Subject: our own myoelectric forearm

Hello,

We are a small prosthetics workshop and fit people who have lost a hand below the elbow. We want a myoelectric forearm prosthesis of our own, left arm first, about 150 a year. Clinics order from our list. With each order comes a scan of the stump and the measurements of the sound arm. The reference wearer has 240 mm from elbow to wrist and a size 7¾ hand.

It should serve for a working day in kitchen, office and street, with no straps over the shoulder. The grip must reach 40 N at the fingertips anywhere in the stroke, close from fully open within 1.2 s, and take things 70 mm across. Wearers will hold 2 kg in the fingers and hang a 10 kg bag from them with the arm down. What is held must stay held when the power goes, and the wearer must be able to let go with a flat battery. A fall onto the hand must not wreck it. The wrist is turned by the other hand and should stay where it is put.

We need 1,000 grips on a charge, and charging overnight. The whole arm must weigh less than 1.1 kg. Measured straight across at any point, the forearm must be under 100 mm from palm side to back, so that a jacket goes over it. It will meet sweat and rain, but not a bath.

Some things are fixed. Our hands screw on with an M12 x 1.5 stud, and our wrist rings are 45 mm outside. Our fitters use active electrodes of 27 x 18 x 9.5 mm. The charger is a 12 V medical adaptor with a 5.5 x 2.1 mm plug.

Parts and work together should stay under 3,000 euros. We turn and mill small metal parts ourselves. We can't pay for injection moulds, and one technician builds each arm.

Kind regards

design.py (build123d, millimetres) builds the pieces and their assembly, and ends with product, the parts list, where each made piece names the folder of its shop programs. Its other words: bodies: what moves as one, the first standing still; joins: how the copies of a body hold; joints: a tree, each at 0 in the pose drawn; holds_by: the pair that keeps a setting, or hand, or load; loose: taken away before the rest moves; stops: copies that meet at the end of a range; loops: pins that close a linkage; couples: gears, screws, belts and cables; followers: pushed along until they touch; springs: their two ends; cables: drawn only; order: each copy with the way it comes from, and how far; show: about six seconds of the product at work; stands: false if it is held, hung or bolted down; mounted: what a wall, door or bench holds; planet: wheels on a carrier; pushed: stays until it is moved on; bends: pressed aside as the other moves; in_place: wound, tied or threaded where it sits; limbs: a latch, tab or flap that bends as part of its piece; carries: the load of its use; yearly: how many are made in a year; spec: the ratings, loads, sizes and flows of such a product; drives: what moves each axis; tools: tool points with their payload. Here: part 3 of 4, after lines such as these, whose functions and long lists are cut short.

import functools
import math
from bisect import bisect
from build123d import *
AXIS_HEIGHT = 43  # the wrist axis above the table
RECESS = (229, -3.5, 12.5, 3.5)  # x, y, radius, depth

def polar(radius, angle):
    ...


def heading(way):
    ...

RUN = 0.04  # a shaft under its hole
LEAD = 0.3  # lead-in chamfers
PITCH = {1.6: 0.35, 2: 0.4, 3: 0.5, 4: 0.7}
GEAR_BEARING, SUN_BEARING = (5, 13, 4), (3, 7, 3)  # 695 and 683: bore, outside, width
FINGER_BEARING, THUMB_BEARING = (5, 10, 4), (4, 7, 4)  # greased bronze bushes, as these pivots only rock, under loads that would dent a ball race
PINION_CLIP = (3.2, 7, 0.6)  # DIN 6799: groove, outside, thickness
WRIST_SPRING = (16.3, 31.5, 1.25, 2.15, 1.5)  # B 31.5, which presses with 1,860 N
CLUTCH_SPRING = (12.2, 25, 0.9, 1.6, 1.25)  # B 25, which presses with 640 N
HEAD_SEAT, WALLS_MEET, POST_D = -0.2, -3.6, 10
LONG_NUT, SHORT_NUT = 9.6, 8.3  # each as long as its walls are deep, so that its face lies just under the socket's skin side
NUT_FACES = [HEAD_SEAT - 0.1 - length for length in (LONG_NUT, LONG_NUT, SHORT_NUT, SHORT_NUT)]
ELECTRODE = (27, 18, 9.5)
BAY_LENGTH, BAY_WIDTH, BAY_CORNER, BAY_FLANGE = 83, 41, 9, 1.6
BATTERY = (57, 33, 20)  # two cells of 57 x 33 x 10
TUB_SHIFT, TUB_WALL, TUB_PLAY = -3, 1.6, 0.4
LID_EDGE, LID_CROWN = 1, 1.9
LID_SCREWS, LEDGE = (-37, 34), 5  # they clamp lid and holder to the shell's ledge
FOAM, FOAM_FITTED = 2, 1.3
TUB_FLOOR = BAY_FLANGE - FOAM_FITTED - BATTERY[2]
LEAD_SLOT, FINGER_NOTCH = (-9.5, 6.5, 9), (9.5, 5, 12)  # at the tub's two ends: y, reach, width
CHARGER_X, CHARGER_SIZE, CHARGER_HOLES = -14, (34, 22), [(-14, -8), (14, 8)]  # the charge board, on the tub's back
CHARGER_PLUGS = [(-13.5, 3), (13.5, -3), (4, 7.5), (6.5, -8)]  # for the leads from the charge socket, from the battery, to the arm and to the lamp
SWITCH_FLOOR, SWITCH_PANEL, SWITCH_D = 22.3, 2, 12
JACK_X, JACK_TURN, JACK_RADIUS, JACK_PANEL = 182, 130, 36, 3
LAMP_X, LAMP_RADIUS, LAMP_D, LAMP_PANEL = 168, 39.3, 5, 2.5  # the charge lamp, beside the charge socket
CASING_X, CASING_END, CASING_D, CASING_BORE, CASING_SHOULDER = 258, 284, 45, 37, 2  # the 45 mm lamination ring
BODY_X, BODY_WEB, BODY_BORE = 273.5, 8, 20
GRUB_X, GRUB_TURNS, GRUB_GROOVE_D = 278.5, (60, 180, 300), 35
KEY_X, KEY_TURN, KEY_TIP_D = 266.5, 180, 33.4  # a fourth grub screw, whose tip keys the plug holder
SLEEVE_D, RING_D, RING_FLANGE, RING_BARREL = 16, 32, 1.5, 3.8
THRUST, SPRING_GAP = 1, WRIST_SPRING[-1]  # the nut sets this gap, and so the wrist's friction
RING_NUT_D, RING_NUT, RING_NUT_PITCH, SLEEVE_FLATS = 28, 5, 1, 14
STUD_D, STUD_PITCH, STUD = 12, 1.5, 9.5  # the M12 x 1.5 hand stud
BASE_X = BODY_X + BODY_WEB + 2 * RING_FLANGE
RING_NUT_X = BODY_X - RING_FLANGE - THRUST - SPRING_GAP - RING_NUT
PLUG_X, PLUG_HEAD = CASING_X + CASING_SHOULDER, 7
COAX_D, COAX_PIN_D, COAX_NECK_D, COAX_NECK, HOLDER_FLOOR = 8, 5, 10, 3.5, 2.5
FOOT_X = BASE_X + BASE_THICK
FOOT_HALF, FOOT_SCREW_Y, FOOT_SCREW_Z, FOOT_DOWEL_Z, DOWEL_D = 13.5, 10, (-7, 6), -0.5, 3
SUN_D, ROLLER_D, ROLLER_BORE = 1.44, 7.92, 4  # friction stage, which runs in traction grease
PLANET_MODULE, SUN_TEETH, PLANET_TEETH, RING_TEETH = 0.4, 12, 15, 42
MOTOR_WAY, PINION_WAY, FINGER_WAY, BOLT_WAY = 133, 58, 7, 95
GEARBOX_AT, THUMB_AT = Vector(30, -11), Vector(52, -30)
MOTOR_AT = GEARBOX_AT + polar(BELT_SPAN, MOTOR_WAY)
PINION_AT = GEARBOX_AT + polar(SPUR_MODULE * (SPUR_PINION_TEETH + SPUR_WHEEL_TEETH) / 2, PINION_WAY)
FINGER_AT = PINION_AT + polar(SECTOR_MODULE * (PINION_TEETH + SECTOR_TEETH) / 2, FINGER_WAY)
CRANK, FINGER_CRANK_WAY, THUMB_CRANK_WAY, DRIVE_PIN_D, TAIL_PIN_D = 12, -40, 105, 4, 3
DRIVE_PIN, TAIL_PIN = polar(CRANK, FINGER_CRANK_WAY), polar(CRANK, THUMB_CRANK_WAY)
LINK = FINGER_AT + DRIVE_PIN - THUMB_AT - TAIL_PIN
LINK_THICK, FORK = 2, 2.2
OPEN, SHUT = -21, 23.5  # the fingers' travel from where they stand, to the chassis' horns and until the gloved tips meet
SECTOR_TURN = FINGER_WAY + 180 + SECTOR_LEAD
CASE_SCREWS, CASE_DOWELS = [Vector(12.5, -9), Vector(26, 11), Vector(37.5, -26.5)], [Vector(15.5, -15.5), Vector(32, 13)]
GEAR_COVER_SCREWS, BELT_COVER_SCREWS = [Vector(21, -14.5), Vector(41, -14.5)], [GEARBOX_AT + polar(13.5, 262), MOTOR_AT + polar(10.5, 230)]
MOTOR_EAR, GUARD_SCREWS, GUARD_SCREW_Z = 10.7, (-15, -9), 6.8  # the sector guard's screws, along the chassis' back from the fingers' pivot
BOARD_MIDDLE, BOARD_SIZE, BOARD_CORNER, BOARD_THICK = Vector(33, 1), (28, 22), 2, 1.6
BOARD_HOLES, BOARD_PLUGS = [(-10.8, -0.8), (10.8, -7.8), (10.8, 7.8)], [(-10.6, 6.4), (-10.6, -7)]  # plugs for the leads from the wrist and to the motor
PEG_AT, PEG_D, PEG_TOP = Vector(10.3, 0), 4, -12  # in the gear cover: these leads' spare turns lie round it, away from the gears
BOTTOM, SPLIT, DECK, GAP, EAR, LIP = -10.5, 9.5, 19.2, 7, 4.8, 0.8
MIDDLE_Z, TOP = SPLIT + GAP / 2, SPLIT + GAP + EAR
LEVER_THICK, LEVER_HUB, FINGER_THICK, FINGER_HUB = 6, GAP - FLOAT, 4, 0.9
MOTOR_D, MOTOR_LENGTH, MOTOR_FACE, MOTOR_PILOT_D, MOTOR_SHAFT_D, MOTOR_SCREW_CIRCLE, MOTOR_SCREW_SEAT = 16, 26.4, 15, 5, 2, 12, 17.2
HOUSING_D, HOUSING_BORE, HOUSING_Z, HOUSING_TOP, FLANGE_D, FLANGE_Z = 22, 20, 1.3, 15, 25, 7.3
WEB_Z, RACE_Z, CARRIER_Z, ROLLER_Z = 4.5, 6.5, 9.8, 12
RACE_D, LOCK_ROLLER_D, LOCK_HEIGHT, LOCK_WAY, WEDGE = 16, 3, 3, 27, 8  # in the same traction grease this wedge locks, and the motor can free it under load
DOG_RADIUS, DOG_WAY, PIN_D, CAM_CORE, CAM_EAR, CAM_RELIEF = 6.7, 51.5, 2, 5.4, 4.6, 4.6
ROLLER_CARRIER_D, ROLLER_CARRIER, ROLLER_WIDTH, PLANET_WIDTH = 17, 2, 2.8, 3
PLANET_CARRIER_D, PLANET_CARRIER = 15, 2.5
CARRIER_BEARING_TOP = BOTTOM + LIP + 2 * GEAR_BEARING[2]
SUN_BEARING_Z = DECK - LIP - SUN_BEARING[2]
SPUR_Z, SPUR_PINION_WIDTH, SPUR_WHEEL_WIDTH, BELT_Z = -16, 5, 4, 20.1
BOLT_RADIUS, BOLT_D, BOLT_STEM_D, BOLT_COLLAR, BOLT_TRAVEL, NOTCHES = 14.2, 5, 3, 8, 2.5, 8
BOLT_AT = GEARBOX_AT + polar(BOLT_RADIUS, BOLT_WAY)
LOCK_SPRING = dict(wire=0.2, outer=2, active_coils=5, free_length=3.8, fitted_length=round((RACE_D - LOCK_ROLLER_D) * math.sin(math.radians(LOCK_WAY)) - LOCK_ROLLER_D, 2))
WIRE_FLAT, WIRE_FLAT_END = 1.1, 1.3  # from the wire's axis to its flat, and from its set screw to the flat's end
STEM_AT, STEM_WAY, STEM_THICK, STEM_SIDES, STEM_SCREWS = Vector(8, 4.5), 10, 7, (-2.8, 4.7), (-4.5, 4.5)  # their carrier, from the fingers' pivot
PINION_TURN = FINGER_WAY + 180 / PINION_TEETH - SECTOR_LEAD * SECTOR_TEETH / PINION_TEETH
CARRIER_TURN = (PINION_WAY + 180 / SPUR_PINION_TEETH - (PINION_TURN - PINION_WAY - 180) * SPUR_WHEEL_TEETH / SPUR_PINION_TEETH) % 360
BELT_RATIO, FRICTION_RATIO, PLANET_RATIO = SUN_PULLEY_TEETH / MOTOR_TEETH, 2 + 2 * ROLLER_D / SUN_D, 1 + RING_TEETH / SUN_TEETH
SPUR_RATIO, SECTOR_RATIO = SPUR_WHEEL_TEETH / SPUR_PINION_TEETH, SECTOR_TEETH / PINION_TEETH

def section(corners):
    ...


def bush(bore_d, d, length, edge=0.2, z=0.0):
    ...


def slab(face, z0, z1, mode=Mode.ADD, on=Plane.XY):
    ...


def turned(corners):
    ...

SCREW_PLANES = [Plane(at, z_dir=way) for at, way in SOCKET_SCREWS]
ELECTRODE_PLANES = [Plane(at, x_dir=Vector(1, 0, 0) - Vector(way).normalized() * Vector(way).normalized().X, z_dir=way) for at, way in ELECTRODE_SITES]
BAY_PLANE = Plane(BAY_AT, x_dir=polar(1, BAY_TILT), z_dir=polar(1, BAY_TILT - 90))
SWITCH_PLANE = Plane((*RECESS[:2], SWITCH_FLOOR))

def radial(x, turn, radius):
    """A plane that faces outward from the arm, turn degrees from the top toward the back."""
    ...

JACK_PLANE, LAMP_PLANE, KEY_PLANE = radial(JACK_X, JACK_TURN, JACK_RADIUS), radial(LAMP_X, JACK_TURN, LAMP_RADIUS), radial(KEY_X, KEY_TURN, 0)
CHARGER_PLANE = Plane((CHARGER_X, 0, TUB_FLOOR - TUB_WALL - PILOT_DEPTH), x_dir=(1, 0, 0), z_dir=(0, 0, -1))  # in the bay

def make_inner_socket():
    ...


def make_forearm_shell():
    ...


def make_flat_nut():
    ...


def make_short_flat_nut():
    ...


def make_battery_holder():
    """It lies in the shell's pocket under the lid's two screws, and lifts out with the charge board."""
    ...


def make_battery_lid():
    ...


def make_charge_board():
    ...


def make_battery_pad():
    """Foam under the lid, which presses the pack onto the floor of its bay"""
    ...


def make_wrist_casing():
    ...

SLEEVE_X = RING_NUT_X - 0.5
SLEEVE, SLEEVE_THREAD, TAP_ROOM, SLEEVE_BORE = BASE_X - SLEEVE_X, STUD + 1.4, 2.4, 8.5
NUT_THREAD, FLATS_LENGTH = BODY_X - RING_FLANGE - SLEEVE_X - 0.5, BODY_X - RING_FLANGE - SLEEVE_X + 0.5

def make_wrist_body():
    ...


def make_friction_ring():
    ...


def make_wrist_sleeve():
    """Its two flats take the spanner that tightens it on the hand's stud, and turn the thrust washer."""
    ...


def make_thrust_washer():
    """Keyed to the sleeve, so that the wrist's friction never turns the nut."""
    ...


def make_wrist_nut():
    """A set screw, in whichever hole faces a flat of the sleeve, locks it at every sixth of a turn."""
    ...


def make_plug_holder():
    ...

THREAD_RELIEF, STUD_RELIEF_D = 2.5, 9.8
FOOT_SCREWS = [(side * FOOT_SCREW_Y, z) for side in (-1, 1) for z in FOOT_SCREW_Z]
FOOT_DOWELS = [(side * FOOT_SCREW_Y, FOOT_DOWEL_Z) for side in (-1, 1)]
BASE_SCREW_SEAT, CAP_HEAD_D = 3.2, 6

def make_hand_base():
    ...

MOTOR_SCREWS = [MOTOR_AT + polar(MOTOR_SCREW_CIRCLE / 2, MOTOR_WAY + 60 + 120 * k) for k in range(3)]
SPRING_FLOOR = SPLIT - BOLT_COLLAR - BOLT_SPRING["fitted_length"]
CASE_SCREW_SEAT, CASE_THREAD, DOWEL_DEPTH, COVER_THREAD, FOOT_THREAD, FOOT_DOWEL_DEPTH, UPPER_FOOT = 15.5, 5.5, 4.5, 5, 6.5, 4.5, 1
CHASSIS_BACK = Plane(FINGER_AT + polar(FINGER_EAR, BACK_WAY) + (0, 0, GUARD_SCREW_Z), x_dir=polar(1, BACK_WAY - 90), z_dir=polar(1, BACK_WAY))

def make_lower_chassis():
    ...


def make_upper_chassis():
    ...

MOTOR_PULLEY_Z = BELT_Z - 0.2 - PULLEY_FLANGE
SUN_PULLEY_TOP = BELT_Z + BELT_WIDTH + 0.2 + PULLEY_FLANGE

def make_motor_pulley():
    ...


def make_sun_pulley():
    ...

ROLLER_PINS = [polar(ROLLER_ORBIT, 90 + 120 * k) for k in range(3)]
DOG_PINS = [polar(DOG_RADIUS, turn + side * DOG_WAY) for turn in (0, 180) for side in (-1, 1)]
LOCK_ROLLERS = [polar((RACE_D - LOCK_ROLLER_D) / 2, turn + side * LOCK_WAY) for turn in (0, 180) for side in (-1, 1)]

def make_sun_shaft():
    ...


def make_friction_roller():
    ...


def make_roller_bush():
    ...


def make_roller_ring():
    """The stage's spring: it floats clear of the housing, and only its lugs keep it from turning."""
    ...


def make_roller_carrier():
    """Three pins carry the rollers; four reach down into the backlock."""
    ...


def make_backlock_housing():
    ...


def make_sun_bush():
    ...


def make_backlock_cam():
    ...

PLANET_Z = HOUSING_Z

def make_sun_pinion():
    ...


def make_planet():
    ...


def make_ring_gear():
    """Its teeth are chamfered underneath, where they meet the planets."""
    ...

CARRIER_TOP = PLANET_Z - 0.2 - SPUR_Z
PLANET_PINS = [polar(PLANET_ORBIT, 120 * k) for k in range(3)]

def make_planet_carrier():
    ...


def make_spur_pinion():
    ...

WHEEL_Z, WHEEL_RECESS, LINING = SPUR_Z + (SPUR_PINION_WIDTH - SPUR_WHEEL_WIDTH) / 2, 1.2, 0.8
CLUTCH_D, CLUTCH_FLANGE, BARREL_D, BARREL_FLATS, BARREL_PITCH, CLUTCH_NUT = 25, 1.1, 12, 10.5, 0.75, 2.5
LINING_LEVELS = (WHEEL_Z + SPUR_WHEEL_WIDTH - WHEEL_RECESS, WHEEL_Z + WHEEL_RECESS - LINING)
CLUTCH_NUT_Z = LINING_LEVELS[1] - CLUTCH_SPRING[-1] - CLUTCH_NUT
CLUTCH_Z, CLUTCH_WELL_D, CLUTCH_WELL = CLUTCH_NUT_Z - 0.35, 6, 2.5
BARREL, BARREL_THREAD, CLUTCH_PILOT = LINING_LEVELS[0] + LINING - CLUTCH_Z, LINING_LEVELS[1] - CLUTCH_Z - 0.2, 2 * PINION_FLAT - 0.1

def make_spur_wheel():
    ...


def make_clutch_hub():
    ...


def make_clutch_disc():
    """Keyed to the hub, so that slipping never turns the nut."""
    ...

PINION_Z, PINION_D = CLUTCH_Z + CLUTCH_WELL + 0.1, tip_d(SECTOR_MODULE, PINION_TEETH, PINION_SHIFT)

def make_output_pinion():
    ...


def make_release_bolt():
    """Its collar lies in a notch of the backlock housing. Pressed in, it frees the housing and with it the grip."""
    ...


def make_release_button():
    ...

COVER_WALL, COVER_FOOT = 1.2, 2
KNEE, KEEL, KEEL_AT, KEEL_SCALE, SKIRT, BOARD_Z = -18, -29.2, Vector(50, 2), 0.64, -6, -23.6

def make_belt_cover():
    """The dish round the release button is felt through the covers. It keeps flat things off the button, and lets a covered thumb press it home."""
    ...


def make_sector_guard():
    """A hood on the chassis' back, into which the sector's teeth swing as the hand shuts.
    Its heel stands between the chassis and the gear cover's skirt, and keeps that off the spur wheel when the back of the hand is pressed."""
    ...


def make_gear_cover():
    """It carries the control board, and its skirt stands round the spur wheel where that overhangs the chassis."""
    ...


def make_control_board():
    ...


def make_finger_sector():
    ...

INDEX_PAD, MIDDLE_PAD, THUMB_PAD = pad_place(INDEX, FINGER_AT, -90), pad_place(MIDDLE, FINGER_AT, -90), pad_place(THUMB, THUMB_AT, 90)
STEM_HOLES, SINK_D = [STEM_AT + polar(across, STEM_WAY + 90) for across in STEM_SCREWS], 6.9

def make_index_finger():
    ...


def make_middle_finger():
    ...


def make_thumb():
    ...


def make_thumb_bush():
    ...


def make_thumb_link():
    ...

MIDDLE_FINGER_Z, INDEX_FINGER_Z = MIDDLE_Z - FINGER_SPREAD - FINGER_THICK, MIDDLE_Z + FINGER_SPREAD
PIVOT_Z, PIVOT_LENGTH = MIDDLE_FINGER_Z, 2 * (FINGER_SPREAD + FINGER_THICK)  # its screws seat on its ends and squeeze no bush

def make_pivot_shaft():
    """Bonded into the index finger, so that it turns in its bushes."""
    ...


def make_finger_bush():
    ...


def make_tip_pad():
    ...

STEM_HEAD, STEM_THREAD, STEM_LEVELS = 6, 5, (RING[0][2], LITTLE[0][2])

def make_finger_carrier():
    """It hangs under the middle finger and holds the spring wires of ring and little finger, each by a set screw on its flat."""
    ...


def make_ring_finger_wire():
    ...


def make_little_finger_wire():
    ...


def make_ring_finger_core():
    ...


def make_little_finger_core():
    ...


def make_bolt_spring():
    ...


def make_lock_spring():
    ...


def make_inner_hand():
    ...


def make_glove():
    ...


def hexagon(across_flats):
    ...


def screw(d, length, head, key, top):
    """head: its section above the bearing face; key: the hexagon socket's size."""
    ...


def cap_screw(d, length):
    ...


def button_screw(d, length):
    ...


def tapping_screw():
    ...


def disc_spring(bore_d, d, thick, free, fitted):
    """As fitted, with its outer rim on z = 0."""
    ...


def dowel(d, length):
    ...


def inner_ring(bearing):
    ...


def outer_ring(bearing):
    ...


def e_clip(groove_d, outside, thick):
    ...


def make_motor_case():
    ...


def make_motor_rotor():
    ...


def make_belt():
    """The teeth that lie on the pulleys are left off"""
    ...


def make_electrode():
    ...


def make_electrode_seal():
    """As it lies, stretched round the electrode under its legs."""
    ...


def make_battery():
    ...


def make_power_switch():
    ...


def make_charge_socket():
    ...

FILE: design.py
def make_charge_lamp():
    return turned([(0, -9), (LAMP_D, -9, 0.4), (LAMP_D, -LAMP_PANEL - 2.5), (LAMP_D + 0.9, -LAMP_PANEL), (LAMP_D, -LAMP_PANEL), (LAMP_D, 0), (LAMP_D + 1.4, 0),
                   (LAMP_D + 1.4, 0.8, 0.3), (3, 0.8), (3, 1.6, 0.6), (0, 1.6)])


def thin_nut(d, across_flats, thick):
    over_corners = 1.16 * across_flats
    with BuildPart() as nut:
        slab(hexagon(across_flats), 0, thick)
        revolve(section([(d, 0), (over_corners, 0, thick / 4), (over_corners, thick, thick / 4), (d, thick)]), Axis.Z, mode=Mode.INTERSECT)
    return nut.part


def make_jack_cap():
    return turned([(0, 1.2), (11.4, 1.2, 0.4), (11.4, 0), (6.2, 0), (6.2, -4, 0.5), (3, -4), (3, 0), (0, 0)])


def make_coaxial_plug():
    with BuildPart() as plug:
        revolve(section([(0, -PLUG_HEAD), (22, -PLUG_HEAD, 0.5), (22, 0), (COAX_NECK_D, 0), (COAX_NECK_D, COAX_NECK, 0.4), (COAX_PIN_D, COAX_NECK),
                         (COAX_PIN_D, BASE_X - PLUG_X, 0.8), (0, BASE_X - PLUG_X)]), Axis.Z)
        for turn in range(0, 360, 90):  # keyed sockets for switch, battery and both electrodes
            slab(Rot(0, 0, turn) * Pos(6.5, 0) * Face.make_rect(2.6, 5.5), -PLUG_HEAD, -PLUG_HEAD + 1, Mode.SUBTRACT)
    return plug.part


def make_coaxial_socket():
    return turned([(COAX_PIN_D + RUN, 0, 0.5), (COAX_D - RUN, 0, LEAD), (COAX_D - RUN, STUD + 1.5), (0, STUD + 1.5), (0, STUD + 0.5), (COAX_PIN_D + RUN, STUD + 0.5)])


# ---- Places
ARM = Pos(0, 0, AXIS_HEIGHT)
HAND = ARM * Pos(FOOT_X, 0, 0)
FLIP = Rot(180, 0, 0)
BAY = ARM * BAY_PLANE.location
CHARGER = BAY * CHARGER_PLANE.location
LINK_WAY = heading(LINK)


def wrist(x):
    return ARM * Plane.YZ.offset(x).location


def place(at, z, turn=0.0):
    return HAND * Pos(at.X, at.Y, z) * Rot(0, 0, turn)


def geared(at, z, turn=0.0):
    """A place in the gearbox, whose pieces all stand at the planet carrier's angle."""
    return place(GEARBOX_AT, z, CARRIER_TURN) * Pos(at) * Rot(0, 0, turn)


def on_tip(pivot, pad, z):
    return HAND * Plane(pivot + pad[0] + (0, 0, z), x_dir=(0, 0, 1), z_dir=pad[1]).location


CENTRE = Vector()
GEAR_BEARINGS = [place(PINION_AT, BOTTOM + LIP), place(PINION_AT, SPLIT + GAP), place(GEARBOX_AT, BOTTOM + LIP), place(GEARBOX_AT, BOTTOM + LIP + GEAR_BEARING[2])]
NUT_PLACES = [ARM * plane.offset(face).location for plane, face in zip(SCREW_PLANES, NUT_FACES)]
PIVOT_ENDS = [place(FINGER_AT, PIVOT_Z) * FLIP, place(FINGER_AT, PIVOT_Z + PIVOT_LENGTH), place(PINION_AT, TOP - LIP)]
STEM = place(FINGER_AT + STEM_AT, 0, STEM_WAY) * Plane.YZ.location
LID_TOP = BAY_FLANGE + LID_EDGE + LID_CROWN

if __name__ == "__main__":
    socket_screw, flat_nut, short_flat_nut, electrode, electrode_seal = button_screw(4, 8), make_flat_nut(), make_short_flat_nut(), make_electrode(), make_electrode_seal()
    friction_ring, tip_pad, finger_bush = make_friction_ring(), make_tip_pad(), make_finger_bush()
    lid_screw = screw(2, 8, [(2, -1.24), (4.48, 0)], 1.3, 0)
    grub_screw, wire_screw, stem_screw = screw(4, 6, [(4, 0)], 2, 0), screw(3, 3, [(3, 0)], 1.5, 0), screw(3, 8, [(3, -1.86), (6.72, 0)], 2, 0)
    insert, washer = turned(bush(2, 3, 4, 0, -4)), turned(bush(3.2, 7, 0.5, 0))
    foot_screw, case_screw, motor_screw, cover_screw, pivot_screw = cap_screw(3, 8), cap_screw(3, 10), cap_screw(1.6, 5), cap_screw(2, 6), button_screw(3, 6)
    locating_dowel, gear_pin, lock_roller = dowel(DOWEL_D, 8), dowel(PIN_D, 5), dowel(LOCK_ROLLER_D, LOCK_HEIGHT)
    planet, friction_roller, roller_bush, lock_spring, clutch_disc = make_planet(), make_friction_roller(), make_roller_bush(), make_lock_spring(), make_clutch_disc()
    gear_inner, gear_outer, thumb_bush, board_screw = inner_ring(GEAR_BEARING), outer_ring(GEAR_BEARING), make_thumb_bush(), tapping_screw()
    assembly = Compound(children=[
        ARM * make_inner_socket(),  # Inner socket-1
        ARM * make_forearm_shell(),  # Forearm shell-1
        *[ARM * p.offset(HEAD_SEAT).location * socket_screw for p in SCREW_PLANES],  # Socket screw
        *[p * flat_nut for p in NUT_PLACES[:2]],  # Flat nut
        *[p * short_flat_nut for p in NUT_PLACES[2:]],  # Short flat nut
        *[ARM * p.location * electrode for p in ELECTRODE_PLANES],  # Electrode
        *[ARM * p.location * electrode_seal for p in ELECTRODE_PLANES],  # Electrode seal
        BAY * make_battery_holder(),  # Battery holder-1
        BAY * Pos(TUB_SHIFT, 0, TUB_FLOOR) * make_battery(),  # Battery-1
        BAY * Pos(TUB_SHIFT, 0, BAY_FLANGE - FOAM) * make_battery_pad(),  # Battery pad-1
        BAY * Pos(0, 0, BAY_FLANGE) * make_battery_lid(),  # Battery lid-1
        *[BAY * Pos(x, 0, 0) * insert for x in LID_SCREWS],  # Lid insert
        *[BAY * Pos(x, 0, LID_TOP - 0.11) * lid_screw for x in LID_SCREWS],  # Lid screw
        CHARGER * make_charge_board(),  # Charge board-1
        *[CHARGER * Pos(*at, BOARD_THICK) * board_screw for at in CHARGER_HOLES],  # Charge board screw
        ARM * SWITCH_PLANE.location * make_power_switch(),  # Power switch-1
        ARM * JACK_PLANE.location * make_charge_socket(),  # Charge socket-1
        ARM * JACK_PLANE.offset(-JACK_PANEL - 4).location * thin_nut(8, 13, 4),  # Charge socket nut-1
        ARM * JACK_PLANE.offset(2).location * make_jack_cap(),  # Charge socket cap-1
        ARM * LAMP_PLANE.location * make_charge_lamp(),  # Charge lamp-1
        wrist(CASING_X) * make_wrist_casing(),  # Wrist casing-1
        wrist(PLUG_X) * make_plug_holder(),  # Plug holder-1
        wrist(PLUG_X) * make_coaxial_plug(),  # Coaxial plug-1
        ARM * KEY_PLANE.offset(KEY_TIP_D / 2 + 6).location * grub_screw,  # Key screw-1
        wrist(BODY_X) * make_wrist_body(),  # Wrist body-1
        *[ARM * radial(GRUB_X, turn, GRUB_GROOVE_D / 2 + 6).location * grub_screw for turn in GRUB_TURNS],  # Grub screw
        wrist(BODY_X + BODY_WEB + RING_FLANGE) * FLIP * friction_ring,  # Friction ring-1
        wrist(BODY_X - RING_FLANGE) * friction_ring,  # Friction ring-2
        wrist(SLEEVE_X) * make_wrist_sleeve(),  # Wrist sleeve-1
        wrist(BODY_X - RING_FLANGE - THRUST) * make_thrust_washer(),  # Thrust washer-1
        wrist(BODY_X - RING_FLANGE - THRUST) * FLIP * disc_spring(*WRIST_SPRING),  # Wrist spring-1
        wrist(RING_NUT_X) * make_wrist_nut(),  # Wrist nut-1
        wrist(RING_NUT_X + RING_NUT / 2) * Plane.YZ.offset(SLEEVE_FLATS / 2 + 6).location * screw(3, 6, [(3, 0)], 1.5, 0),  # Wrist nut screw-1
        wrist(BASE_X) * make_hand_base(),  # Hand base-1
        wrist(BASE_X - STUD) * make_coaxial_socket(),  # Coaxial socket-1
        *[wrist(BASE_X + BASE_SCREW_SEAT) * Pos(at) * FLIP * foot_screw for at in FOOT_SCREWS],  # Foot screw
        *[wrist(FOOT_X - 4) * Pos(at) * locating_dowel for at in FOOT_DOWELS],  # Foot dowel
        HAND * make_lower_chassis(),  # Lower chassis-1
        HAND * make_upper_chassis(),  # Upper chassis-1
        *[place(at, CASE_SCREW_SEAT) * case_screw for at in CASE_SCREWS],  # Chassis screw
        *[place(at, SPLIT - 4) * locating_dowel for at in CASE_DOWELS],  # Chassis dowel
        *[p * gear_outer for p in GEAR_BEARINGS],  # Bearing 695 outer
        *[p * gear_inner for p in GEAR_BEARINGS],  # Bearing 695 inner
        *[place(FINGER_AT, z) * finger_bush for z in (SPLIT - FINGER_BEARING[2], SPLIT + GAP)],  # Finger bush
        *[place(THUMB_AT, z) * thumb_bush for z in (SPLIT - THUMB_BEARING[2], SPLIT + GAP)],  # Thumb bush
        place(GEARBOX_AT, SUN_BEARING_Z) * outer_ring(SUN_BEARING),  # Bearing 683 outer-1
        place(GEARBOX_AT, SUN_BEARING_Z) * inner_ring(SUN_BEARING),  # Bearing 683 inner-1
        place(MOTOR_AT, MOTOR_FACE) * make_motor_case(),  # Motor case-1
        place(MOTOR_AT, MOTOR_FACE) * make_motor_rotor(),  # Motor rotor-1
        *[place(at, MOTOR_SCREW_SEAT) * motor_screw for at in MOTOR_SCREWS],  # Motor screw
        place(MOTOR_AT, MOTOR_PULLEY_Z) * make_motor_pulley(),  # Motor pulley-1
        place(GEARBOX_AT, BELT_Z, MOTOR_WAY) * make_belt(),  # Belt-1
        place(GEARBOX_AT, SUN_PULLEY_TOP) * FLIP * make_sun_pulley(),  # Sun pulley-1
        place(GEARBOX_AT, ROLLER_Z) * make_sun_shaft(),  # Sun shaft-1
        place(GEARBOX_AT, HOUSING_Z, BOLT_WAY) * make_backlock_housing(),  # Backlock housing-1
        place(GEARBOX_AT, ROLLER_Z, BOLT_WAY) * make_roller_ring(),  # Roller ring-1
        *[geared(at, ROLLER_Z) * friction_roller for at in ROLLER_PINS],  # Friction roller
        *[geared(at, ROLLER_Z) * roller_bush for at in ROLLER_PINS],  # Roller bush
        geared(CENTRE, CARRIER_Z) * make_roller_carrier(),  # Roller carrier-1
        *[geared(at, CARRIER_Z) * gear_pin for at in ROLLER_PINS],  # Roller pin
        *[geared(at, CARRIER_Z + ROLLER_CARRIER - 5) * gear_pin for at in DOG_PINS],  # Dog pin
        geared(CENTRE, RACE_Z + 0.1) * make_backlock_cam(),  # Backlock cam-1
        *[geared(at, RACE_Z + 0.1) * lock_roller for at in LOCK_ROLLERS],  # Lock roller
        *[geared(CENTRE, RACE_Z + 0.1 + LOCK_HEIGHT / 2, turn) * Pos(LOCK_ROLLERS[0].X, LOCK_SPRING["fitted_length"] / 2) * Rot(90, 0, 0) * lock_spring for turn in (0, 180)],  # Lock spring
        place(GEARBOX_AT, WEB_Z) * make_sun_bush(),  # Sun bush-1
        geared(CENTRE, PLANET_Z) * make_sun_pinion(),  # Sun pinion-1
        *[geared(at, PLANET_Z, heading(at)) * planet for at in PLANET_PINS],  # Planet
        geared(CENTRE, HOUSING_Z) * make_ring_gear(),  # Ring gear-1
        geared(CENTRE, SPUR_Z) * make_planet_carrier(),  # Planet carrier-1
        *[geared(at, SPUR_Z + CARRIER_TOP - PLANET_CARRIER + 0.3) * gear_pin for at in PLANET_PINS],  # Planet pin
        geared(CENTRE, SPUR_Z) * make_spur_pinion(),  # Spur pinion-1
        place(GEARBOX_AT, SPUR_Z - PINION_CLIP[2], PINION_WAY) * e_clip(*PINION_CLIP),  # Pinion clip-1
        place(PINION_AT, WHEEL_Z, PINION_TURN) * make_spur_wheel(),  # Spur wheel-1
        place(PINION_AT, CLUTCH_Z, PINION_TURN) * make_clutch_hub(),  # Clutch hub-1
        *[place(PINION_AT, z, PINION_TURN) * clutch_disc for z in LINING_LEVELS],  # Clutch disc
        place(PINION_AT, LINING_LEVELS[1]) * FLIP * disc_spring(*CLUTCH_SPRING),  # Clutch spring-1
        place(PINION_AT, CLUTCH_NUT_Z) * thin_nut(BARREL_D, 15, CLUTCH_NUT),  # Clutch nut-1
        place(PINION_AT, CLUTCH_Z + CLUTCH_WELL) * FLIP * turned(bush(2.2, 5, 0.3, 0)),  # Clutch washer-1
        place(PINION_AT, CLUTCH_Z + CLUTCH_WELL - 0.3) * FLIP * cap_screw(2, 4),  # Clutch screw-1
        place(PINION_AT, PINION_Z, PINION_TURN) * make_output_pinion(),  # Output pinion-1
        place(BOLT_AT, SPRING_FLOOR) * make_bolt_spring(),  # Bolt spring-1
        place(BOLT_AT, SPLIT - BOLT_COLLAR) * make_release_bolt(),  # Release bolt-1
        place(BOLT_AT, DECK + BOLT_TRAVEL) * make_release_button(),  # Release button-1
        place(FINGER_AT, MIDDLE_Z, SECTOR_TURN) * make_finger_sector(),  # Finger sector-1
        place(FINGER_AT, PIVOT_Z) * make_pivot_shaft(),  # Pivot shaft-1
        place(FINGER_AT + DRIVE_PIN, MIDDLE_Z - 12) * dowel(DRIVE_PIN_D, 24),  # Drive pin-1
        place(FINGER_AT, INDEX_FINGER_Z) * make_index_finger(),  # Index finger-1
        place(FINGER_AT, MIDDLE_FINGER_Z) * make_middle_finger(),  # Middle finger-1
        *[p * washer for p in PIVOT_ENDS],  # Pivot washer
        *[p * Pos(0, 0, 0.5) * pivot_screw for p in PIVOT_ENDS],  # Pivot screw
        STEM * make_finger_carrier(),  # Finger carrier-1
        *[place(FINGER_AT + at, MIDDLE_FINGER_Z + FINGER_THICK - (SINK_D - 6.72) / 2) * stem_screw for at in STEM_HOLES],  # Carrier screw
        *[STEM * Pos(0, level) * Plane.YZ.offset(WIRE_FLAT + 3).location * wire_screw for level in STEM_LEVELS],  # Wire screw
        place(FINGER_AT, STEM_LEVELS[0]) * make_ring_finger_wire(),  # Ring finger wire-1
        place(FINGER_AT, STEM_LEVELS[0]) * make_ring_finger_core(),  # Ring finger core-1
        place(FINGER_AT, STEM_LEVELS[1]) * make_little_finger_wire(),  # Little finger wire-1
        place(FINGER_AT, STEM_LEVELS[1]) * make_little_finger_core(),  # Little finger core-1
        place(THUMB_AT, MIDDLE_Z) * make_thumb(),  # Thumb-1
        place(THUMB_AT, MIDDLE_Z - 7) * dowel(THUMB_BEARING[0], 14),  # Thumb pin-1
        place(THUMB_AT + TAIL_PIN, MIDDLE_Z - 3) * dowel(TAIL_PIN_D, 6),  # Tail pin-1
        place(THUMB_AT + TAIL_PIN, MIDDLE_Z - LINK_THICK / 2, LINK_WAY) * make_thumb_link(),  # Thumb link-1
        on_tip(FINGER_AT, INDEX_PAD, INDEX_FINGER_Z + FINGER_THICK / 2) * tip_pad,  # Tip pad-1
        on_tip(FINGER_AT, MIDDLE_PAD, MIDDLE_FINGER_Z + FINGER_THICK / 2) * tip_pad,  # Tip pad-2
        on_tip(THUMB_AT, THUMB_PAD, MIDDLE_Z) * tip_pad,  # Tip pad-3
        HAND * make_belt_cover(),  # Belt cover-1
        *[place(at, DECK + COVER_FOOT) * cover_screw for at in BELT_COVER_SCREWS],  # Belt cover screw
        HAND * make_sector_guard(),  # Sector guard-1
        *[HAND * CHASSIS_BACK.location * Pos(along, 0, COVER_FOOT) * cover_screw for along in GUARD_SCREWS],  # Guard screw
        HAND * make_gear_cover(),  # Gear cover-1
        *[place(at, BOTTOM - COVER_FOOT) * FLIP * cover_screw for at in GEAR_COVER_SCREWS],  # Gear cover screw
        place(BOARD_MIDDLE, BOARD_Z) * make_control_board(),  # Control board-1
        *[place(BOARD_MIDDLE + at, BOARD_Z + BOARD_THICK) * board_screw for at in BOARD_HOLES],  # Board screw
        ARM * make_inner_hand(),  # Inner hand-1
        ARM * make_glove(),  # Glove-1
    ])


def made(name, material, finish, **more):
    return {name: {"folder": name.lower().replace(" ", "_"), "material": material, "finish": finish, **more}}


def copies(name, *numbers):
    return [f"{name}-{k}" for k in numbers]


def arm_at(*point):
    return list(Vector(point) + (0, 0, AXIS_HEIGHT))


def hand_at(at, z):
    return arm_at(FOOT_X + at.X, at.Y, z)


def hinge(name, on, at, z, **more):
    return {"name": name, "type": "hinge", "on": on, "moves": name, "at": hand_at(at, z), "axis": [0, 0, 1], **more}


def put(names, way, travel=20):
    return {"put": [names] if isinstance(names, str) else names, "from": list(way), "travel": travel}


def bearing_pair(size, k):
    return [f"Bearing {size} outer-{k}", f"Bearing {size} inner-{k}"]


def lead(d, colour, body, *points):
    return {"d": d, "finish": f"{colour} plastic", "through": [[body, arm_at(*at), list(way)] for at, way in points]}


def service_loop(centre, radius, axis, turns=1.0, pitch=2.4, along=(1, 0, 0)):
    """Turns of spare lead round an axis, which start that way along."""
    axis, rise = Vector(axis), Vector(axis) * pitch
    ways = [Vector(along).rotate(Axis((0, 0, 0), axis), 90 * k) for k in range(round(4 * turns) + 1)]
    return [(Vector(centre) + way.cross(axis) * radius + rise * (k / 4 - turns / 2), way + rise / (math.tau * radius)) for k, way in enumerate(ways)]


def thumb_turn(grip):
    """How far the link turns the thumb when the fingers close by grip degrees."""
    pin = FINGER_AT + polar(CRANK, FINGER_CRANK_WAY - grip) - THUMB_AT
    spread = math.acos((pin.length ** 2 + CRANK ** 2 - LINK.length ** 2) / (2 * pin.length * CRANK))
    return round(heading(pin) + math.degrees(spread) - THUMB_CRANK_WAY, 1)


UP, DOWN, OUT, BACK = (0, 0, 1), (0, 0, -1), (1, 0, 0), (-1, 0, 0)
SKIN, DURAL, TOUGH, BALL_STEEL, STAINLESS = "#cfb099 rubber", "aluminium 7075-T6", "alloy steel 42CrMo4", "bearing steel 100Cr6", "stainless steel 303"
RATIO = BELT_RATIO * FRICTION_RATIO * PLANET_RATIO * SPUR_RATIO * SECTOR_RATIO  # about 1,310
MOTOR_RPM, MOTOR_RATED, MOTOR_PEAK, EFFICIENCY = 10000, 0.005, 0.0105, 0.535  # N m; the peak is that at the board's limit of 1.7 A
PINCH = 65  # N at the tips at most, from the peak torque
THUMB_RANGE = [thumb_turn(OPEN), thumb_turn(SHUT)]
BAY_OUT, BAY_ALONG = BAY_PLANE.z_dir, BAY_PLANE.x_dir
BATTERY_LEAD = BAY_PLANE.from_local_coords((TUB_SHIFT + BATTERY[0] / 2, LEAD_SLOT[0], TUB_FLOOR + 8))
FROM_JACK, FROM_BATTERY, TO_ARM, TO_LAMP = (BAY_PLANE.from_local_coords(CHARGER_PLANE.from_local_coords((*at, BOARD_THICK + 1))) for at in CHARGER_PLUGS)
PACK_WAY = [(BATTERY_LEAD, BAY_ALONG), ((230, -11, -9.5), (0, 1, 0)), ((222, -2, -8), (-1, 0.2, 0.2)), ((206, -2, 2), (-1, -0.3, 0.1)),
            (FROM_BATTERY, -BAY_ALONG)]  # for plus, minus and the thermistor
LAMP_WAY = [(LAMP_PLANE.from_local_coords((0, 0, -9)), -LAMP_PLANE.z_dir), ((175, 16, 0), (0.8, -0.2, 1)), *service_loop((194, 4, 16.5), 7, (0, -1, 0), 1.75, 8),
            (TO_LAMP, DOWN)]  # for both colours and their common plus, in a four-way plug with way 3 empty
PLUG_WIRE_D = 0.6  # AWG 28 in FEP, the thickest wire that the boards' Pico-EZmate plugs take at their pitch of 1.2
ELECTRODE_LEAD = (ELECTRODE[0] / 2, -5.5, 6.5)
PLUG_BACK, SWITCH_TAGS = PLUG_X - PLUG_HEAD + 1, SWITCH_FLOOR - 15
FROM_WRIST, TO_MOTOR = (BOARD_MIDDLE + at + (FOOT_X - 2, 0, BOARD_Z + BOARD_THICK + 1) for at in BOARD_PLUGS)
MOTOR_TAGS = MOTOR_FACE - MOTOR_LENGTH - 2.5
SOFT_FINGERS, FLAT_NUTS = ("Ring", "Little"), [*copies("Flat nut", 1, 2), *copies("Short flat nut", 1, 2)]
FINGER_BOX = {"inner hand": [[369, -32, -50], [440, 40, 50]], "glove": [[364, -32, -50], [440, 40, 50]]}
THUMB_BOX = {"inner hand": [[332, -90, -12], [395, -35, 40]], "glove": [[320, -90, -12], [395, -33, 40]]}

product = {
    "name": "Myoelectric forearm prosthesis, left",
    "yearly": 150,
    "pieces": {
        **made("Inner socket", "PA12", "#c2a256 plastic"),
        **made("Forearm shell", "PA12", "#e2bf9f paint"),
        **made("Flat nut", STAINLESS, "stainless steel", threads=[{"male": False, "d": 4, "pitch": PITCH[4], "from": [0, 0, 0], "to": [0, 0, LONG_NUT]}]),
        **made("Short flat nut", STAINLESS, "stainless steel", threads=[{"male": False, "d": 4, "pitch": PITCH[4], "from": [0, 0, 0], "to": [0, 0, SHORT_NUT]}]),
        **made("Battery holder", "PA12", "#b89c52 plastic"),
        **made("Battery lid", "PA12", "#d2bc86 plastic"),
        **made("Battery pad", "foam", "black foam"),
        **made("Charge board", "FR4", "green plastic"),
        **made("Wrist casing", "aluminium 6061-T6", "aluminium"),
        **made("Wrist body", "aluminium 6061-T6", "aluminium"),
        **made("Friction ring", "phosphor bronze", "bronze"),
        **made("Wrist sleeve", STAINLESS, "stainless steel",
               threads=[{"male": False, "d": STUD_D, "pitch": STUD_PITCH, "from": [0, 0, SLEEVE], "to": [0, 0, SLEEVE - SLEEVE_THREAD]},
                        {"male": True, "d": SLEEVE_D, "pitch": RING_NUT_PITCH, "from": [0, 0, 0], "to": [0, 0, NUT_THREAD]}]),
        **made("Wrist nut", DURAL, "aluminium", threads=[{"male": False, "d": SLEEVE_D, "pitch": RING_NUT_PITCH, "from": [0, 0, 0], "to": [0, 0, RING_NUT]}]),
        **made("Thrust washer", "stainless steel 304", "stainless steel"),
        **made("Plug holder", "PA12", "black plastic"),
        **made("Hand base", DURAL, "aluminium", threads=[{"male": True, "d": STUD_D, "pitch": STUD_PITCH, "from": [0, 0, -STUD], "to": [0, 0, -THREAD_RELIEF]}]),
        **made("Lower chassis", DURAL, "aluminium"),
        **made("Upper chassis", DURAL, "aluminium"),
        **made("Motor pulley", DURAL, "aluminium"),
        **made("Sun pulley", DURAL, "aluminium"),
        **made("Sun shaft", BALL_STEEL, "steel"),
        **made("Friction roller", BALL_STEEL, "steel"),
        **made("Roller bush", "phosphor bronze", "bronze"),
        **made("Roller ring", BALL_STEEL, "steel"),
        **made("Roller carrier", TOUGH, "steel"),
        **made("Backlock housing", BALL_STEEL, "steel"),
        **made("Backlock cam", "tool steel O1", "steel"),
        **made("Lock spring", "spring steel", "steel"),
        **made("Sun bush", "phosphor bronze", "bronze"),
        **made("Sun pinion", TOUGH, "steel"),
        **made("Planet", "phosphor bronze", "bronze"),
        **made("Ring gear", TOUGH, "steel"),
        **made("Planet carrier", TOUGH, "steel"),

        **made("Spur pinion", "case-hardening steel 16MnCr5", "steel"),
        **made("Spur wheel", "case-hardening steel 16MnCr5", "steel"),
        **made("Clutch hub", TOUGH, "steel", threads=[{"male": True, "d": BARREL_D, "pitch": BARREL_PITCH, "from": [0, 0, 0], "to": [0, 0, BARREL_THREAD]}]),
        **made("Clutch disc", "phosphor bronze", "bronze"),
        **made("Output pinion", TOUGH, "steel"),
        **made("Finger sector", TOUGH, "steel"),
        **made("Release bolt", STAINLESS, "stainless steel"),
        **made("Release button", DURAL, "aluminium"),
        **made("Bolt spring", "spring steel", "steel"),
        **made("Pivot shaft", TOUGH, "steel"),
        **made("Finger bush", "phosphor bronze", "bronze"),
        **made("Index finger", DURAL, "aluminium"),
        **made("Middle finger", DURAL, "aluminium"),
        **made("Thumb", DURAL, "aluminium"),
        **made("Thumb link", "stainless steel 304", "stainless steel"),
        **made("Thumb bush", "phosphor bronze", "bronze"),
        **made("Finger carrier", DURAL, "aluminium"),
        **made("Ring finger wire", "stainless spring steel 301", "stainless steel"),
        **made("Little finger wire", "stainless spring steel 301", "stainless steel"),
        **made("Ring finger core", "silicone", SKIN),
        **made("Little finger core", "silicone", SKIN),
        **made("Tip pad", "rubber NBR", "dark grey rubber"),
        **made("Belt cover", "PA12", "black plastic"),
        **made("Sector guard", "PA12", "black plastic"),
        **made("Gear cover", "PA12", "black plastic"),
        **made("Control board", "FR4", "green plastic"),
        **made("Inner hand", "silicone", SKIN),
        **made("Glove", "silicone", SKIN),
        "Electrode": {"bought": "active EMG electrode sensor 27 x 18 x 9.5, 7.2 V 1 mA, on rubber legs", "finish": "#d8c3a5 plastic", "material": "ABS", "grams": 5},
        "Electrode seal": {"bought": "O-ring 26 x 2, silicone 50 Shore A", "finish": "white rubber", "material": "silicone", "grams": 0.3},
        "Battery": {"bought": "lithium-ion battery pack 7.2 V 1150 mAh with protection circuit, thermistor and plug", "finish": "white plastic", "grams": 65},
        "Power switch": {"bought": "snap-in latching push switch 12 mm, 30 V 3 A", "finish": "black plastic", "material": "PA6", "grams": 3},
        "Charge socket": {"bought": "sealed panel jack 5.5 x 2.1 with break contact, 24 V 5 A", "finish": "nickel steel", "material": "brass C360", "grams": 3,
                          "threads": [{"male": True, "d": 8, "pitch": 1, "from": [0, 0, 0], "to": [0, 0, -8]}]},
        "Charge socket nut": {"bought": "ISO4035 M8x1"},
        "Charge socket cap": {"bought": "sealing cap for a 5.5 mm jack", "finish": SKIN, "material": "silicone", "grams": 0.2},
        "Charge lamp": {"bought": "sealed snap-in panel lamp 5 mm, red and green LED with common anode, 2 V 2 mA", "finish": "green plastic", "material": "PC", "grams": 0.4},
        **{name: {"bought": f"disc spring DIN 2093, {d} x {bore_d} x {thick}, {free} high when free", "finish": "blackened steel", "material": "spring steel", "grams": grams}
           for name, (bore_d, d, thick, free, _), grams in (("Wrist spring", WRIST_SPRING, 5.6), ("Clutch spring", CLUTCH_SPRING, 2.6))},
        "Clutch nut": {"bought": "thin hexagon nut M12 x 0.75, 15 across flats, 2.5 thick", "finish": "zinc steel", "material": "free-cutting steel 11SMnPb30", "grams": 1.7,
                       "threads": [{"male": False, "d": BARREL_D, "pitch": BARREL_PITCH, "from": [0, 0, 0], "to": [0, 0, CLUTCH_NUT]}]},
        "Coaxial plug": {"bought": "coaxial wrist plug, four-pole slip ring, 3 A", "finish": "black plastic", "material": "PA6", "grams": 6},
        "Coaxial socket": {"bought": "coaxial wrist socket, four-pole slip ring, 3 A", "finish": "brass", "material": "brass C360", "grams": 2},
        "Motor case": {"bought": "ironless DC motor 16 mm, 7.2 V 4 W, 10000 rpm, 13 mN m at stall", "finish": "blackened steel", "grams": 21,
                       "threads": [{"male": False, "d": 1.6, "pitch": PITCH[1.6], "from": list(at - MOTOR_AT), "to": list(at - MOTOR_AT - (0, 0, 3.5))} for at in MOTOR_SCREWS]},
        "Motor rotor": {"bought": "ironless DC motor 16 mm, 7.2 V 4 W, 10000 rpm, 13 mN m at stall", "finish": "steel", "grams": 5},
        "Belt": {"bought": "toothed belt 70-2GT-3", "finish": "black rubber", "material": "rubber CR", "grams": 0.3},
        "Lock roller": {"bought": "hardened bearing roller 3 x 3", "finish": "steel", "material": BALL_STEEL, "grams": 0.16},
        **{name: {"bought": f"hardened dowel pin DIN 6325 {d} m6 x {length}", "finish": "steel", "material": BALL_STEEL, "grams": round(0.0062 * d * d * length, 2)}
           for name, d, length in (("Drive pin", DRIVE_PIN_D, 24), ("Tail pin", TAIL_PIN_D, 6), ("Thumb pin", THUMB_BEARING[0], 14),
                                   ("Roller pin", PIN_D, 5), ("Dog pin", PIN_D, 5), ("Planet pin", PIN_D, 5))},
        **{f"Bearing {size} {ring}": {"bought": f"BEARING {size}"} for size in (695, 683) for ring in ("outer", "inner")},
        "Socket screw": {"bought": "ISO7380 M4x8", "finish": "stainless steel"},
        "Lid screw": {"bought": "ISO10642 M2x8", "finish": "stainless steel"},
        **{name: {"bought": size} for name, size in {
            "Lid insert": "INSERT M2x4", "Grub screw": "ISO4026 M4x6", "Key screw": "ISO4026 M4x6", "Wrist nut screw": "ISO4026 M3x6", "Foot screw": "ISO4762 M3x8",
            "Foot dowel": "ISO2338 3x8", "Chassis screw": "ISO4762 M3x10", "Chassis dowel": "ISO2338 3x8", "Motor screw": "ISO4762 M1.6x5",
            "Pinion clip": "DIN6799 3.2", "Clutch washer": "ISO7089 M2", "Clutch screw": "ISO4762 M2x4", "Pivot washer": "ISO7089 M3", "Pivot screw": "ISO7380 M3x6",
            "Carrier screw": "ISO10642 M3x8", "Wire screw": "ISO4026 M3x3", "Belt cover screw": "ISO4762 M2x6", "Gear cover screw": "ISO4762 M2x6",
            "Guard screw": "ISO4762 M2x6", "Board screw": "TAPPING 2.2x6.5", "Charge board screw": "TAPPING 2.2x6.5"}.items()},
    },
    # The backlock housing counts to the hand, though it turns while the release bolt is pressed; the backlock's carrier and cam count as one, though the carrier
    # turns 9 degrees ahead to free the rollers; the spur wheel counts to its shaft, though it slips in an overload
    "bodies": {
        "forearm": ["Inner socket-1", "Forearm shell-1"],
        "hand": [*(f"{name}-1" for name in (
            "Wrist sleeve", "Thrust washer", "Wrist spring", "Wrist nut", "Wrist nut screw", "Hand base", "Coaxial socket", "Lower chassis", "Upper chassis", "Motor case",
            "Belt", "Backlock housing", "Roller ring", "Sun bush", "Ring gear", "Bolt spring", "Bearing 683 outer", "Belt cover", "Gear cover", "Control board",
            "Sector guard", "Inner hand", "Glove")),
            *copies("Foot screw", 1, 2, 3, 4), *copies("Foot dowel", 1, 2), *copies("Chassis screw", 1, 2, 3), *copies("Chassis dowel", 1, 2),
            *copies("Bearing 695 outer", 1, 2, 3, 4), *copies("Finger bush", 1, 2), *copies("Thumb bush", 1, 2), *copies("Motor screw", 1, 2, 3),
            *copies("Belt cover screw", 1, 2), *copies("Guard screw", 1, 2), *copies("Gear cover screw", 1, 2), *copies("Board screw", 1, 2, 3)],
        "fingers": ["Finger sector-1", "Pivot shaft-1", "Drive pin-1", "Index finger-1", "Middle finger-1", "Finger carrier-1",
                    *(f"{name} finger {part}-1" for name in SOFT_FINGERS for part in ("wire", "core")), *copies("Carrier screw", 1, 2), *copies("Wire screw", 1, 2),
                    *copies("Pivot washer", 1, 2), *copies("Pivot screw", 1, 2), *copies("Tip pad", 1, 2)],
        "thumb": ["Thumb-1", "Thumb pin-1", "Tail pin-1", "Tip pad-3"],
        "link": ["Thumb link-1"],
        "output pinion": ["Output pinion-1", "Spur wheel-1", *(f"Clutch {part}-1" for part in ("hub", "spring", "nut", "washer", "screw")), *copies("Clutch disc", 1, 2),
                          "Pivot washer-3", "Pivot screw-3", *copies("Bearing 695 inner", 1, 2)],
        "planet carrier": ["Planet carrier-1", "Spur pinion-1", "Pinion clip-1", *copies("Planet pin", 1, 2, 3), *copies("Bearing 695 inner", 3, 4)],
        **{f"planet {k}": [f"Planet-{k}"] for k in (1, 2, 3)},
        "backlock": ["Sun pinion-1", "Backlock cam-1", "Roller carrier-1", *copies("Roller pin", 1, 2, 3), *copies("Dog pin", 1, 2, 3, 4),
                     *copies("Lock roller", 1, 2, 3, 4), *copies("Lock spring", 1, 2)],
        **{f"roller {k}": [f"Friction roller-{k}", f"Roller bush-{k}"] for k in (1, 2, 3)},
        "sun": ["Sun shaft-1", "Sun pulley-1", "Bearing 683 inner-1"],
        "motor": ["Motor rotor-1", "Motor pulley-1"],
        "release": ["Release bolt-1", "Release button-1"],
        "cap": ["Charge socket cap-1"],
    },
    # The socket screws, the metal threads in the hand, the grub screws and the hand's stud are set with medium thread lock
    "joins": [
        *([nut, "Inner socket-1", "press"] for nut in FLAT_NUTS),
        *([f"Electrode-{k}", "Inner socket-1", "snap"] for k in (1, 2)),
        ["Wrist casing-1", "Forearm shell-1", "glue"], ["Battery pad-1", "Battery lid-1", "glue"],
        *([f"Lid insert-{k}", "Forearm shell-1", "glue"] for k in (1, 2)),
        ["Power switch-1", "Forearm shell-1", "snap"], ["Charge lamp-1", "Forearm shell-1", "snap"],
        ["Coaxial plug-1", "Plug holder-1", "glue"], ["Coaxial socket-1", "Hand base-1", "glue"],
        *([f"Roller bush-{k}", f"Friction roller-{k}", "press"] for k in (1, 2, 3)),
        *([f"Friction ring-{k}", "Wrist body-1", "press"] for k in (1, 2)),
        *([pin, "Lower chassis-1", "press"] for pin in (*copies("Foot dowel", 1, 2), *copies("Chassis dowel", 1, 2), *copies("Bearing 695 outer", 1, 3, 4),
                                                          "Finger bush-1", "Thumb bush-1")),
        *([ring, "Upper chassis-1", "press"] for ring in ("Bearing 695 outer-2", "Finger bush-2", "Thumb bush-2", "Bearing 683 outer-1")),
        *([part, "Backlock housing-1", "press"] for part in ("Sun bush-1", "Ring gear-1")),
        ["Sun pulley-1", "Sun shaft-1", "glue"], ["Motor pulley-1", "Motor rotor-1", "glue"],
        *([pin, "Roller carrier-1", "press"] for pin in (*copies("Roller pin", 1, 2, 3), *copies("Dog pin", 1, 2, 3, 4))),
        *([part, "Planet carrier-1", "press"] for part in (*copies("Planet pin", 1, 2, 3), *copies("Bearing 695 inner", 3, 4))),
        ["Thumb pin-1", "Thumb-1", "glue"], ["Tail pin-1", "Thumb-1", "glue"], ["Drive pin-1", "Finger sector-1", "press"], ["Pivot shaft-1", "Index finger-1", "glue"],
        *([f"{name} finger core-1", f"{name} finger wire-1", "overmould"] for name in SOFT_FINGERS),
        ["Tip pad-1", "Index finger-1", "press"], ["Tip pad-2", "Middle finger-1", "press"], ["Tip pad-3", "Thumb-1", "press"],
        ["Release button-1", "Release bolt-1", "glue"],
        ["Inner hand-1", "Hand base-1", "press"],  # its lip is stretched over the base's rim into the groove
    ],
    "joints": [
        {"name": "wrist", "type": "hinge", "on": "forearm", "moves": "hand", "at": arm_at(BODY_X + BODY_WEB / 2, 0, 0), "axis": [1, 0, 0],
         "holds_by": ["Friction ring-2", "Thrust washer-1"]},  # both rings rub; the nut sets them to slip at 4.6 to 9.2 N m
        {"name": "grip", "type": "hinge", "on": "hand", "moves": "fingers", "at": hand_at(FINGER_AT, MIDDLE_Z), "axis": [0, 0, -1], "range": [OPEN, SHUT]},
        hinge("thumb", "hand", THUMB_AT, MIDDLE_Z, range=[THUMB_RANGE[0] - 0.5, THUMB_RANGE[1] + 0.5]),
        hinge("link", "fingers", FINGER_AT + DRIVE_PIN, MIDDLE_Z),
        hinge("output pinion", "hand", PINION_AT, MIDDLE_Z),
        hinge("planet carrier", "hand", GEARBOX_AT, CARRIER_BEARING_TOP),
        *(hinge(f"planet {k}", "planet carrier", GEARBOX_AT + at.rotate(Axis.Z, CARRIER_TURN), PLANET_Z + PLANET_WIDTH / 2) for k, at in enumerate(PLANET_PINS, 1)),
        hinge("backlock", "hand", GEARBOX_AT, (WEB_Z + RACE_Z) / 2),
        *(hinge(f"roller {k}", "backlock", GEARBOX_AT + at.rotate(Axis.Z, CARRIER_TURN), ROLLER_Z + ROLLER_WIDTH / 2) for k, at in enumerate(ROLLER_PINS, 1)),
        hinge("sun", "hand", GEARBOX_AT, SUN_BEARING_Z),
        hinge("motor", "hand", MOTOR_AT, MOTOR_FACE),
        {"name": "release", "type": "slide", "on": "hand", "moves": "release", "at": hand_at(BOLT_AT, SPLIT), "axis": [0, 0, -1], "range": [0, BOLT_TRAVEL]},
        {"name": "cap", "type": "slide", "on": "forearm", "moves": "cap", "at": arm_at(*JACK_PLANE.origin), "axis": list(JACK_PLANE.z_dir), "range": [0, 10],
         "loose": True, "holds_by": ["Charge socket cap-1", "Charge socket-1"]},  # pulled out for charging
    ],
    "loops": [{"between": ["link", "thumb"], "at": hand_at(THUMB_AT + TAIL_PIN, MIDDLE_Z), "axis": [0, 0, 1]}],
    "stops": [{"joint": "grip", "at": OPEN, "between": ["Drive pin-1", "Lower chassis-1"]},
              {"joint": "release", "at": 0, "between": ["Release bolt-1", "Upper chassis-1"]},
              {"joint": "release", "at": BOLT_TRAVEL, "between": ["Release button-1", "Upper chassis-1"]}],
    "couples": [
        {"follows": "output pinion", "drive": "grip", "ratio": SECTOR_RATIO, "between": ["Output pinion-1", "Finger sector-1"]},
        {"follows": "planet carrier", "drive": "output pinion", "ratio": -SPUR_RATIO, "between": ["Spur pinion-1", "Spur wheel-1"]},
        *({"follows": f"planet {k}", "drive": "planet carrier", "ratio": -RING_TEETH / PLANET_TEETH, "between": [f"Planet-{k}", "Ring gear-1"], "planet": True}
          for k in (1, 2, 3)),
        {"follows": "backlock", "drive": "planet carrier", "ratio": PLANET_RATIO, "between": ["Sun pinion-1", "Planet-1"], "planet": True},
        *({"follows": f"roller {k}", "drive": "backlock", "ratio": -2 - SUN_D / ROLLER_D, "between": [f"Friction roller-{k}", "Roller ring-1"],
           "friction": True, "planet": True} for k in (1, 2, 3)),
        {"follows": "sun", "drive": "backlock", "ratio": FRICTION_RATIO, "between": ["Sun shaft-1", "Friction roller-1"], "friction": True, "planet": True},
        {"follows": "motor", "drive": "sun", "between": ["Motor pulley-1", "Sun pulley-1"], "belt": "Belt-1"},
    ],
    "springs": [{"copy": "Bolt spring-1", "from": ["hand", hand_at(BOLT_AT, SPRING_FLOOR)], "to": ["release", hand_at(BOLT_AT, SPLIT - BOLT_COLLAR)]}],
    "limbs": [
        *({"name": f"{cover} fingers", "of": f"{cover.capitalize()}-1", "box": box, "at": hand_at(FINGER_AT, MIDDLE_Z), "axis": [0, 0, -1], "range": [OPEN, SHUT]}
          for cover, box in FINGER_BOX.items()),
        *({"name": f"{cover} thumb", "of": f"{cover.capitalize()}-1", "box": box, "at": hand_at(THUMB_AT, MIDDLE_Z), "axis": [0, 0, 1], "range": THUMB_RANGE}
          for cover, box in THUMB_BOX.items()),
        {"name": "glove sleeve", "of": "Glove-1", "box": [[190, -50, -50], [BASE_X, 50, 50]], "at": arm_at(BASE_X, 0, 0), "axis": [-1, 0, 0], "range": [-90, 90]},
    ],
    "followers": [
        {"joint": "inner hand fingers", "between": ["inner hand fingers", "Index finger-1"], "pushed": True},
        {"joint": "inner hand thumb", "between": ["inner hand thumb", "Thumb-1"], "pushed": True},
        {"joint": "glove fingers", "between": ["glove fingers", "inner hand fingers"], "pushed": True},
        {"joint": "glove thumb", "between": ["glove thumb", "inner hand thumb"], "pushed": True},
    ],
    "bends": [*(["glove sleeve", f"{name}-1"] for name in ("Forearm shell", "Battery holder", "Battery lid", "Battery")), ["glove sleeve", "Lid screw-2"],
              *(["glove thumb", f"{name} chassis-1"] for name in ("Lower", "Upper")),
              *(["Inner hand-1", f"{name}-1"] for name in ("Index finger", "Middle finger", "Thumb"))],
    "drives": [{"joint": "grip", "by": ["Motor case-1", "Motor rotor-1"], "rated": round(MOTOR_RATED * RATIO * EFFICIENCY, 1),
                "peak": round(MOTOR_PEAK * RATIO * EFFICIENCY, 1), "speed": round(MOTOR_RPM * 6 / RATIO), "brake": True}],  # the brake is the backlock
    "tools": [{"on": "Index finger-1", "at": hand_at(FINGER_AT + INDEX_PAD[0], MIDDLE_Z), "payload_kg": 2}],
    # Rails: 7.2 V, 2 A at most, from the battery through the charge board's 3 A fuse, the power switch, which is also the stop, and the coaxial plug
    #   to the control board's J1; 3.3 V, 10 mA, from that board's regulator to its microcontroller.
    # Charging, with the arm taken off: 12 V from a medical mains adaptor, through the charge socket, a blocking diode and the charge board's controller,
    #   which gives 8.4 V and 0.25 A and reads the pack's thermistor. The socket's pin is dead without a plug; with one, its break contact opens the
    #   return of hand and electrodes. The charge lamp takes 2 mA a colour from the adaptor: amber while the pack charges, green when it doesn't, dark without contact.
    # Electrodes: 7.2 V, 1 mA each; a three-core lead to the coaxial plug, whose third and fourth rings take the signals to J1 and two analogue inputs.
    # Motor: the control board's H-bridge, which its shunt holds to 1.7 A, through J2 and two wires. The backlock has no coil; there is no encoder.
    #   The microcontroller reads the current: it cuts a stall after 0.5 s, and rests the motor above 0.8 A r.m.s.
    #   It opens with the full current for 0.2 s, which frees the loaded backlock, and from there with half.
    #   It reads the pack too: under 6.8 V it makes the motor buzz as a warning, and under 6.4 V it only opens the hand.
    # The leads end in keyed plugs at the battery, the coaxial plug and both boards; these plugs are not drawn
    # With all plugs in, their spare turns let the inner socket come right out, the coaxial plug 45 mm, the battery holder 55 mm and the gear cover 30 mm.
    "cables": [
        lead(1.6, "grey", "forearm", (ELECTRODE_PLANES[0].from_local_coords(ELECTRODE_LEAD), OUT), ((150, 29, -4), (1, -0.2, 0)),
             *service_loop((209, 18, 6), 10.5, (0, -1, 0), 3), ((PLUG_BACK, 6.5, 0), OUT)),
        lead(1.6, "grey", "forearm", (ELECTRODE_PLANES[1].from_local_coords(ELECTRODE_LEAD), (1, 0.1, 0)), ((146, -24, -17), (1, 0.5, -0.5)),
             ((175, -10, -25), (1, 0.2, 0)), *service_loop((203, 2, -22), 10, UP, 3, 2), ((236, -1, -15), (1, 0.1, 0.5)), ((PLUG_BACK, 0, -6.5), OUT)),
        lead(2, "black", "forearm", (JACK_PLANE.from_local_coords((0, 0, -13)), -JACK_PLANE.z_dir), *service_loop((169, 3, 7), 9, (0, -1, 0), 1.5, 8, UP),
             (FROM_JACK, BAY_ALONG)),
        *(lead(PLUG_WIRE_D, colour, "forearm", *((Vector(at) + Vector(way).cross(Vector(0, -1)).normalized() * 1.2 * side, way) for at, way in LAMP_WAY))
          for side, colour in ((1, "red"), (0, "white"), (-1, "green"))),
        *(lead(PLUG_WIRE_D, colour, "forearm", *((Vector(at) + (0, 0, 1.2 * side), way) for at, way in PACK_WAY)) for side, colour in ((-1, "red"), (0, "black"), (1, "white"))),
        lead(PLUG_WIRE_D, "red", "forearm", (TO_ARM + BAY_ALONG * 0.7, DOWN), ((192, 1, -13.5), (0.7, 1, 0)), *service_loop((213, 6, -6), 7, (0, -1, 0)),
             ((224, 2, -4), (0.4, -0.4, 1)), ((RECESS[0] - 3, RECESS[1], SWITCH_TAGS), UP)),
        lead(1.3, "red", "forearm", ((RECESS[0] + 3, RECESS[1], SWITCH_TAGS), DOWN), *service_loop((243, 6, 4.5), 6, UP, 2, 2), ((PLUG_BACK, 0, 6.5), OUT)),
        lead(PLUG_WIRE_D, "black", "forearm", (TO_ARM - BAY_ALONG * 0.7, DOWN), ((194, -3, -16), OUT), ((226, -9, -15), (1, -0.6, 0.2)),
             *service_loop((242, -12, -8), 7, (0, 1, 0), 1, 5), ((PLUG_BACK, -6.5, 0), OUT)),
        lead(1.9, "black", "hand", ((BASE_X + 1.5, 0, 0), OUT), ((FOOT_X + 2.7, 0, -6.3), DOWN), ((FOOT_X + 2.7, 0, -9), DOWN),
             *service_loop(PEG_AT + (FOOT_X + 0.7, 0, -17.3), 7.3, DOWN), (FROM_WRIST, OUT)),
        *(lead(PLUG_WIRE_D, colour, "hand", ((FOOT_X + MOTOR_AT.X, MOTOR_AT.Y + side * 4, MOTOR_TAGS + 0.5), way),
               *service_loop(PEG_AT + (FOOT_X, 0, -16.5), 4 + side * 0.6, UP, 1.5, -4, BACK), (TO_MOTOR - (0, side * 0.6, 0), OUT))
          for side, colour, way in ((1, "red", (-1, -1.5, 0)), (-1, "black", (-1, 1, 0)))),
    ],
    "order": [
        {"group": "carrier", "steps": [{"put": ["Planet carrier-1"]}, put(copies("Planet pin", 1, 2, 3), UP), put(copies("Planet", 1, 2, 3), UP)]},
        {"group": "roller carrier", "steps": [{"put": ["Roller carrier-1"]}, put(copies("Roller pin", 1, 2, 3), UP), put(copies("Dog pin", 1, 2, 3, 4), DOWN)]},
        *({"group": f"roller {k}", "steps": [{"put": [f"Friction roller-{k}"]}, put(f"Roller bush-{k}", UP)]} for k in (1, 2, 3)),
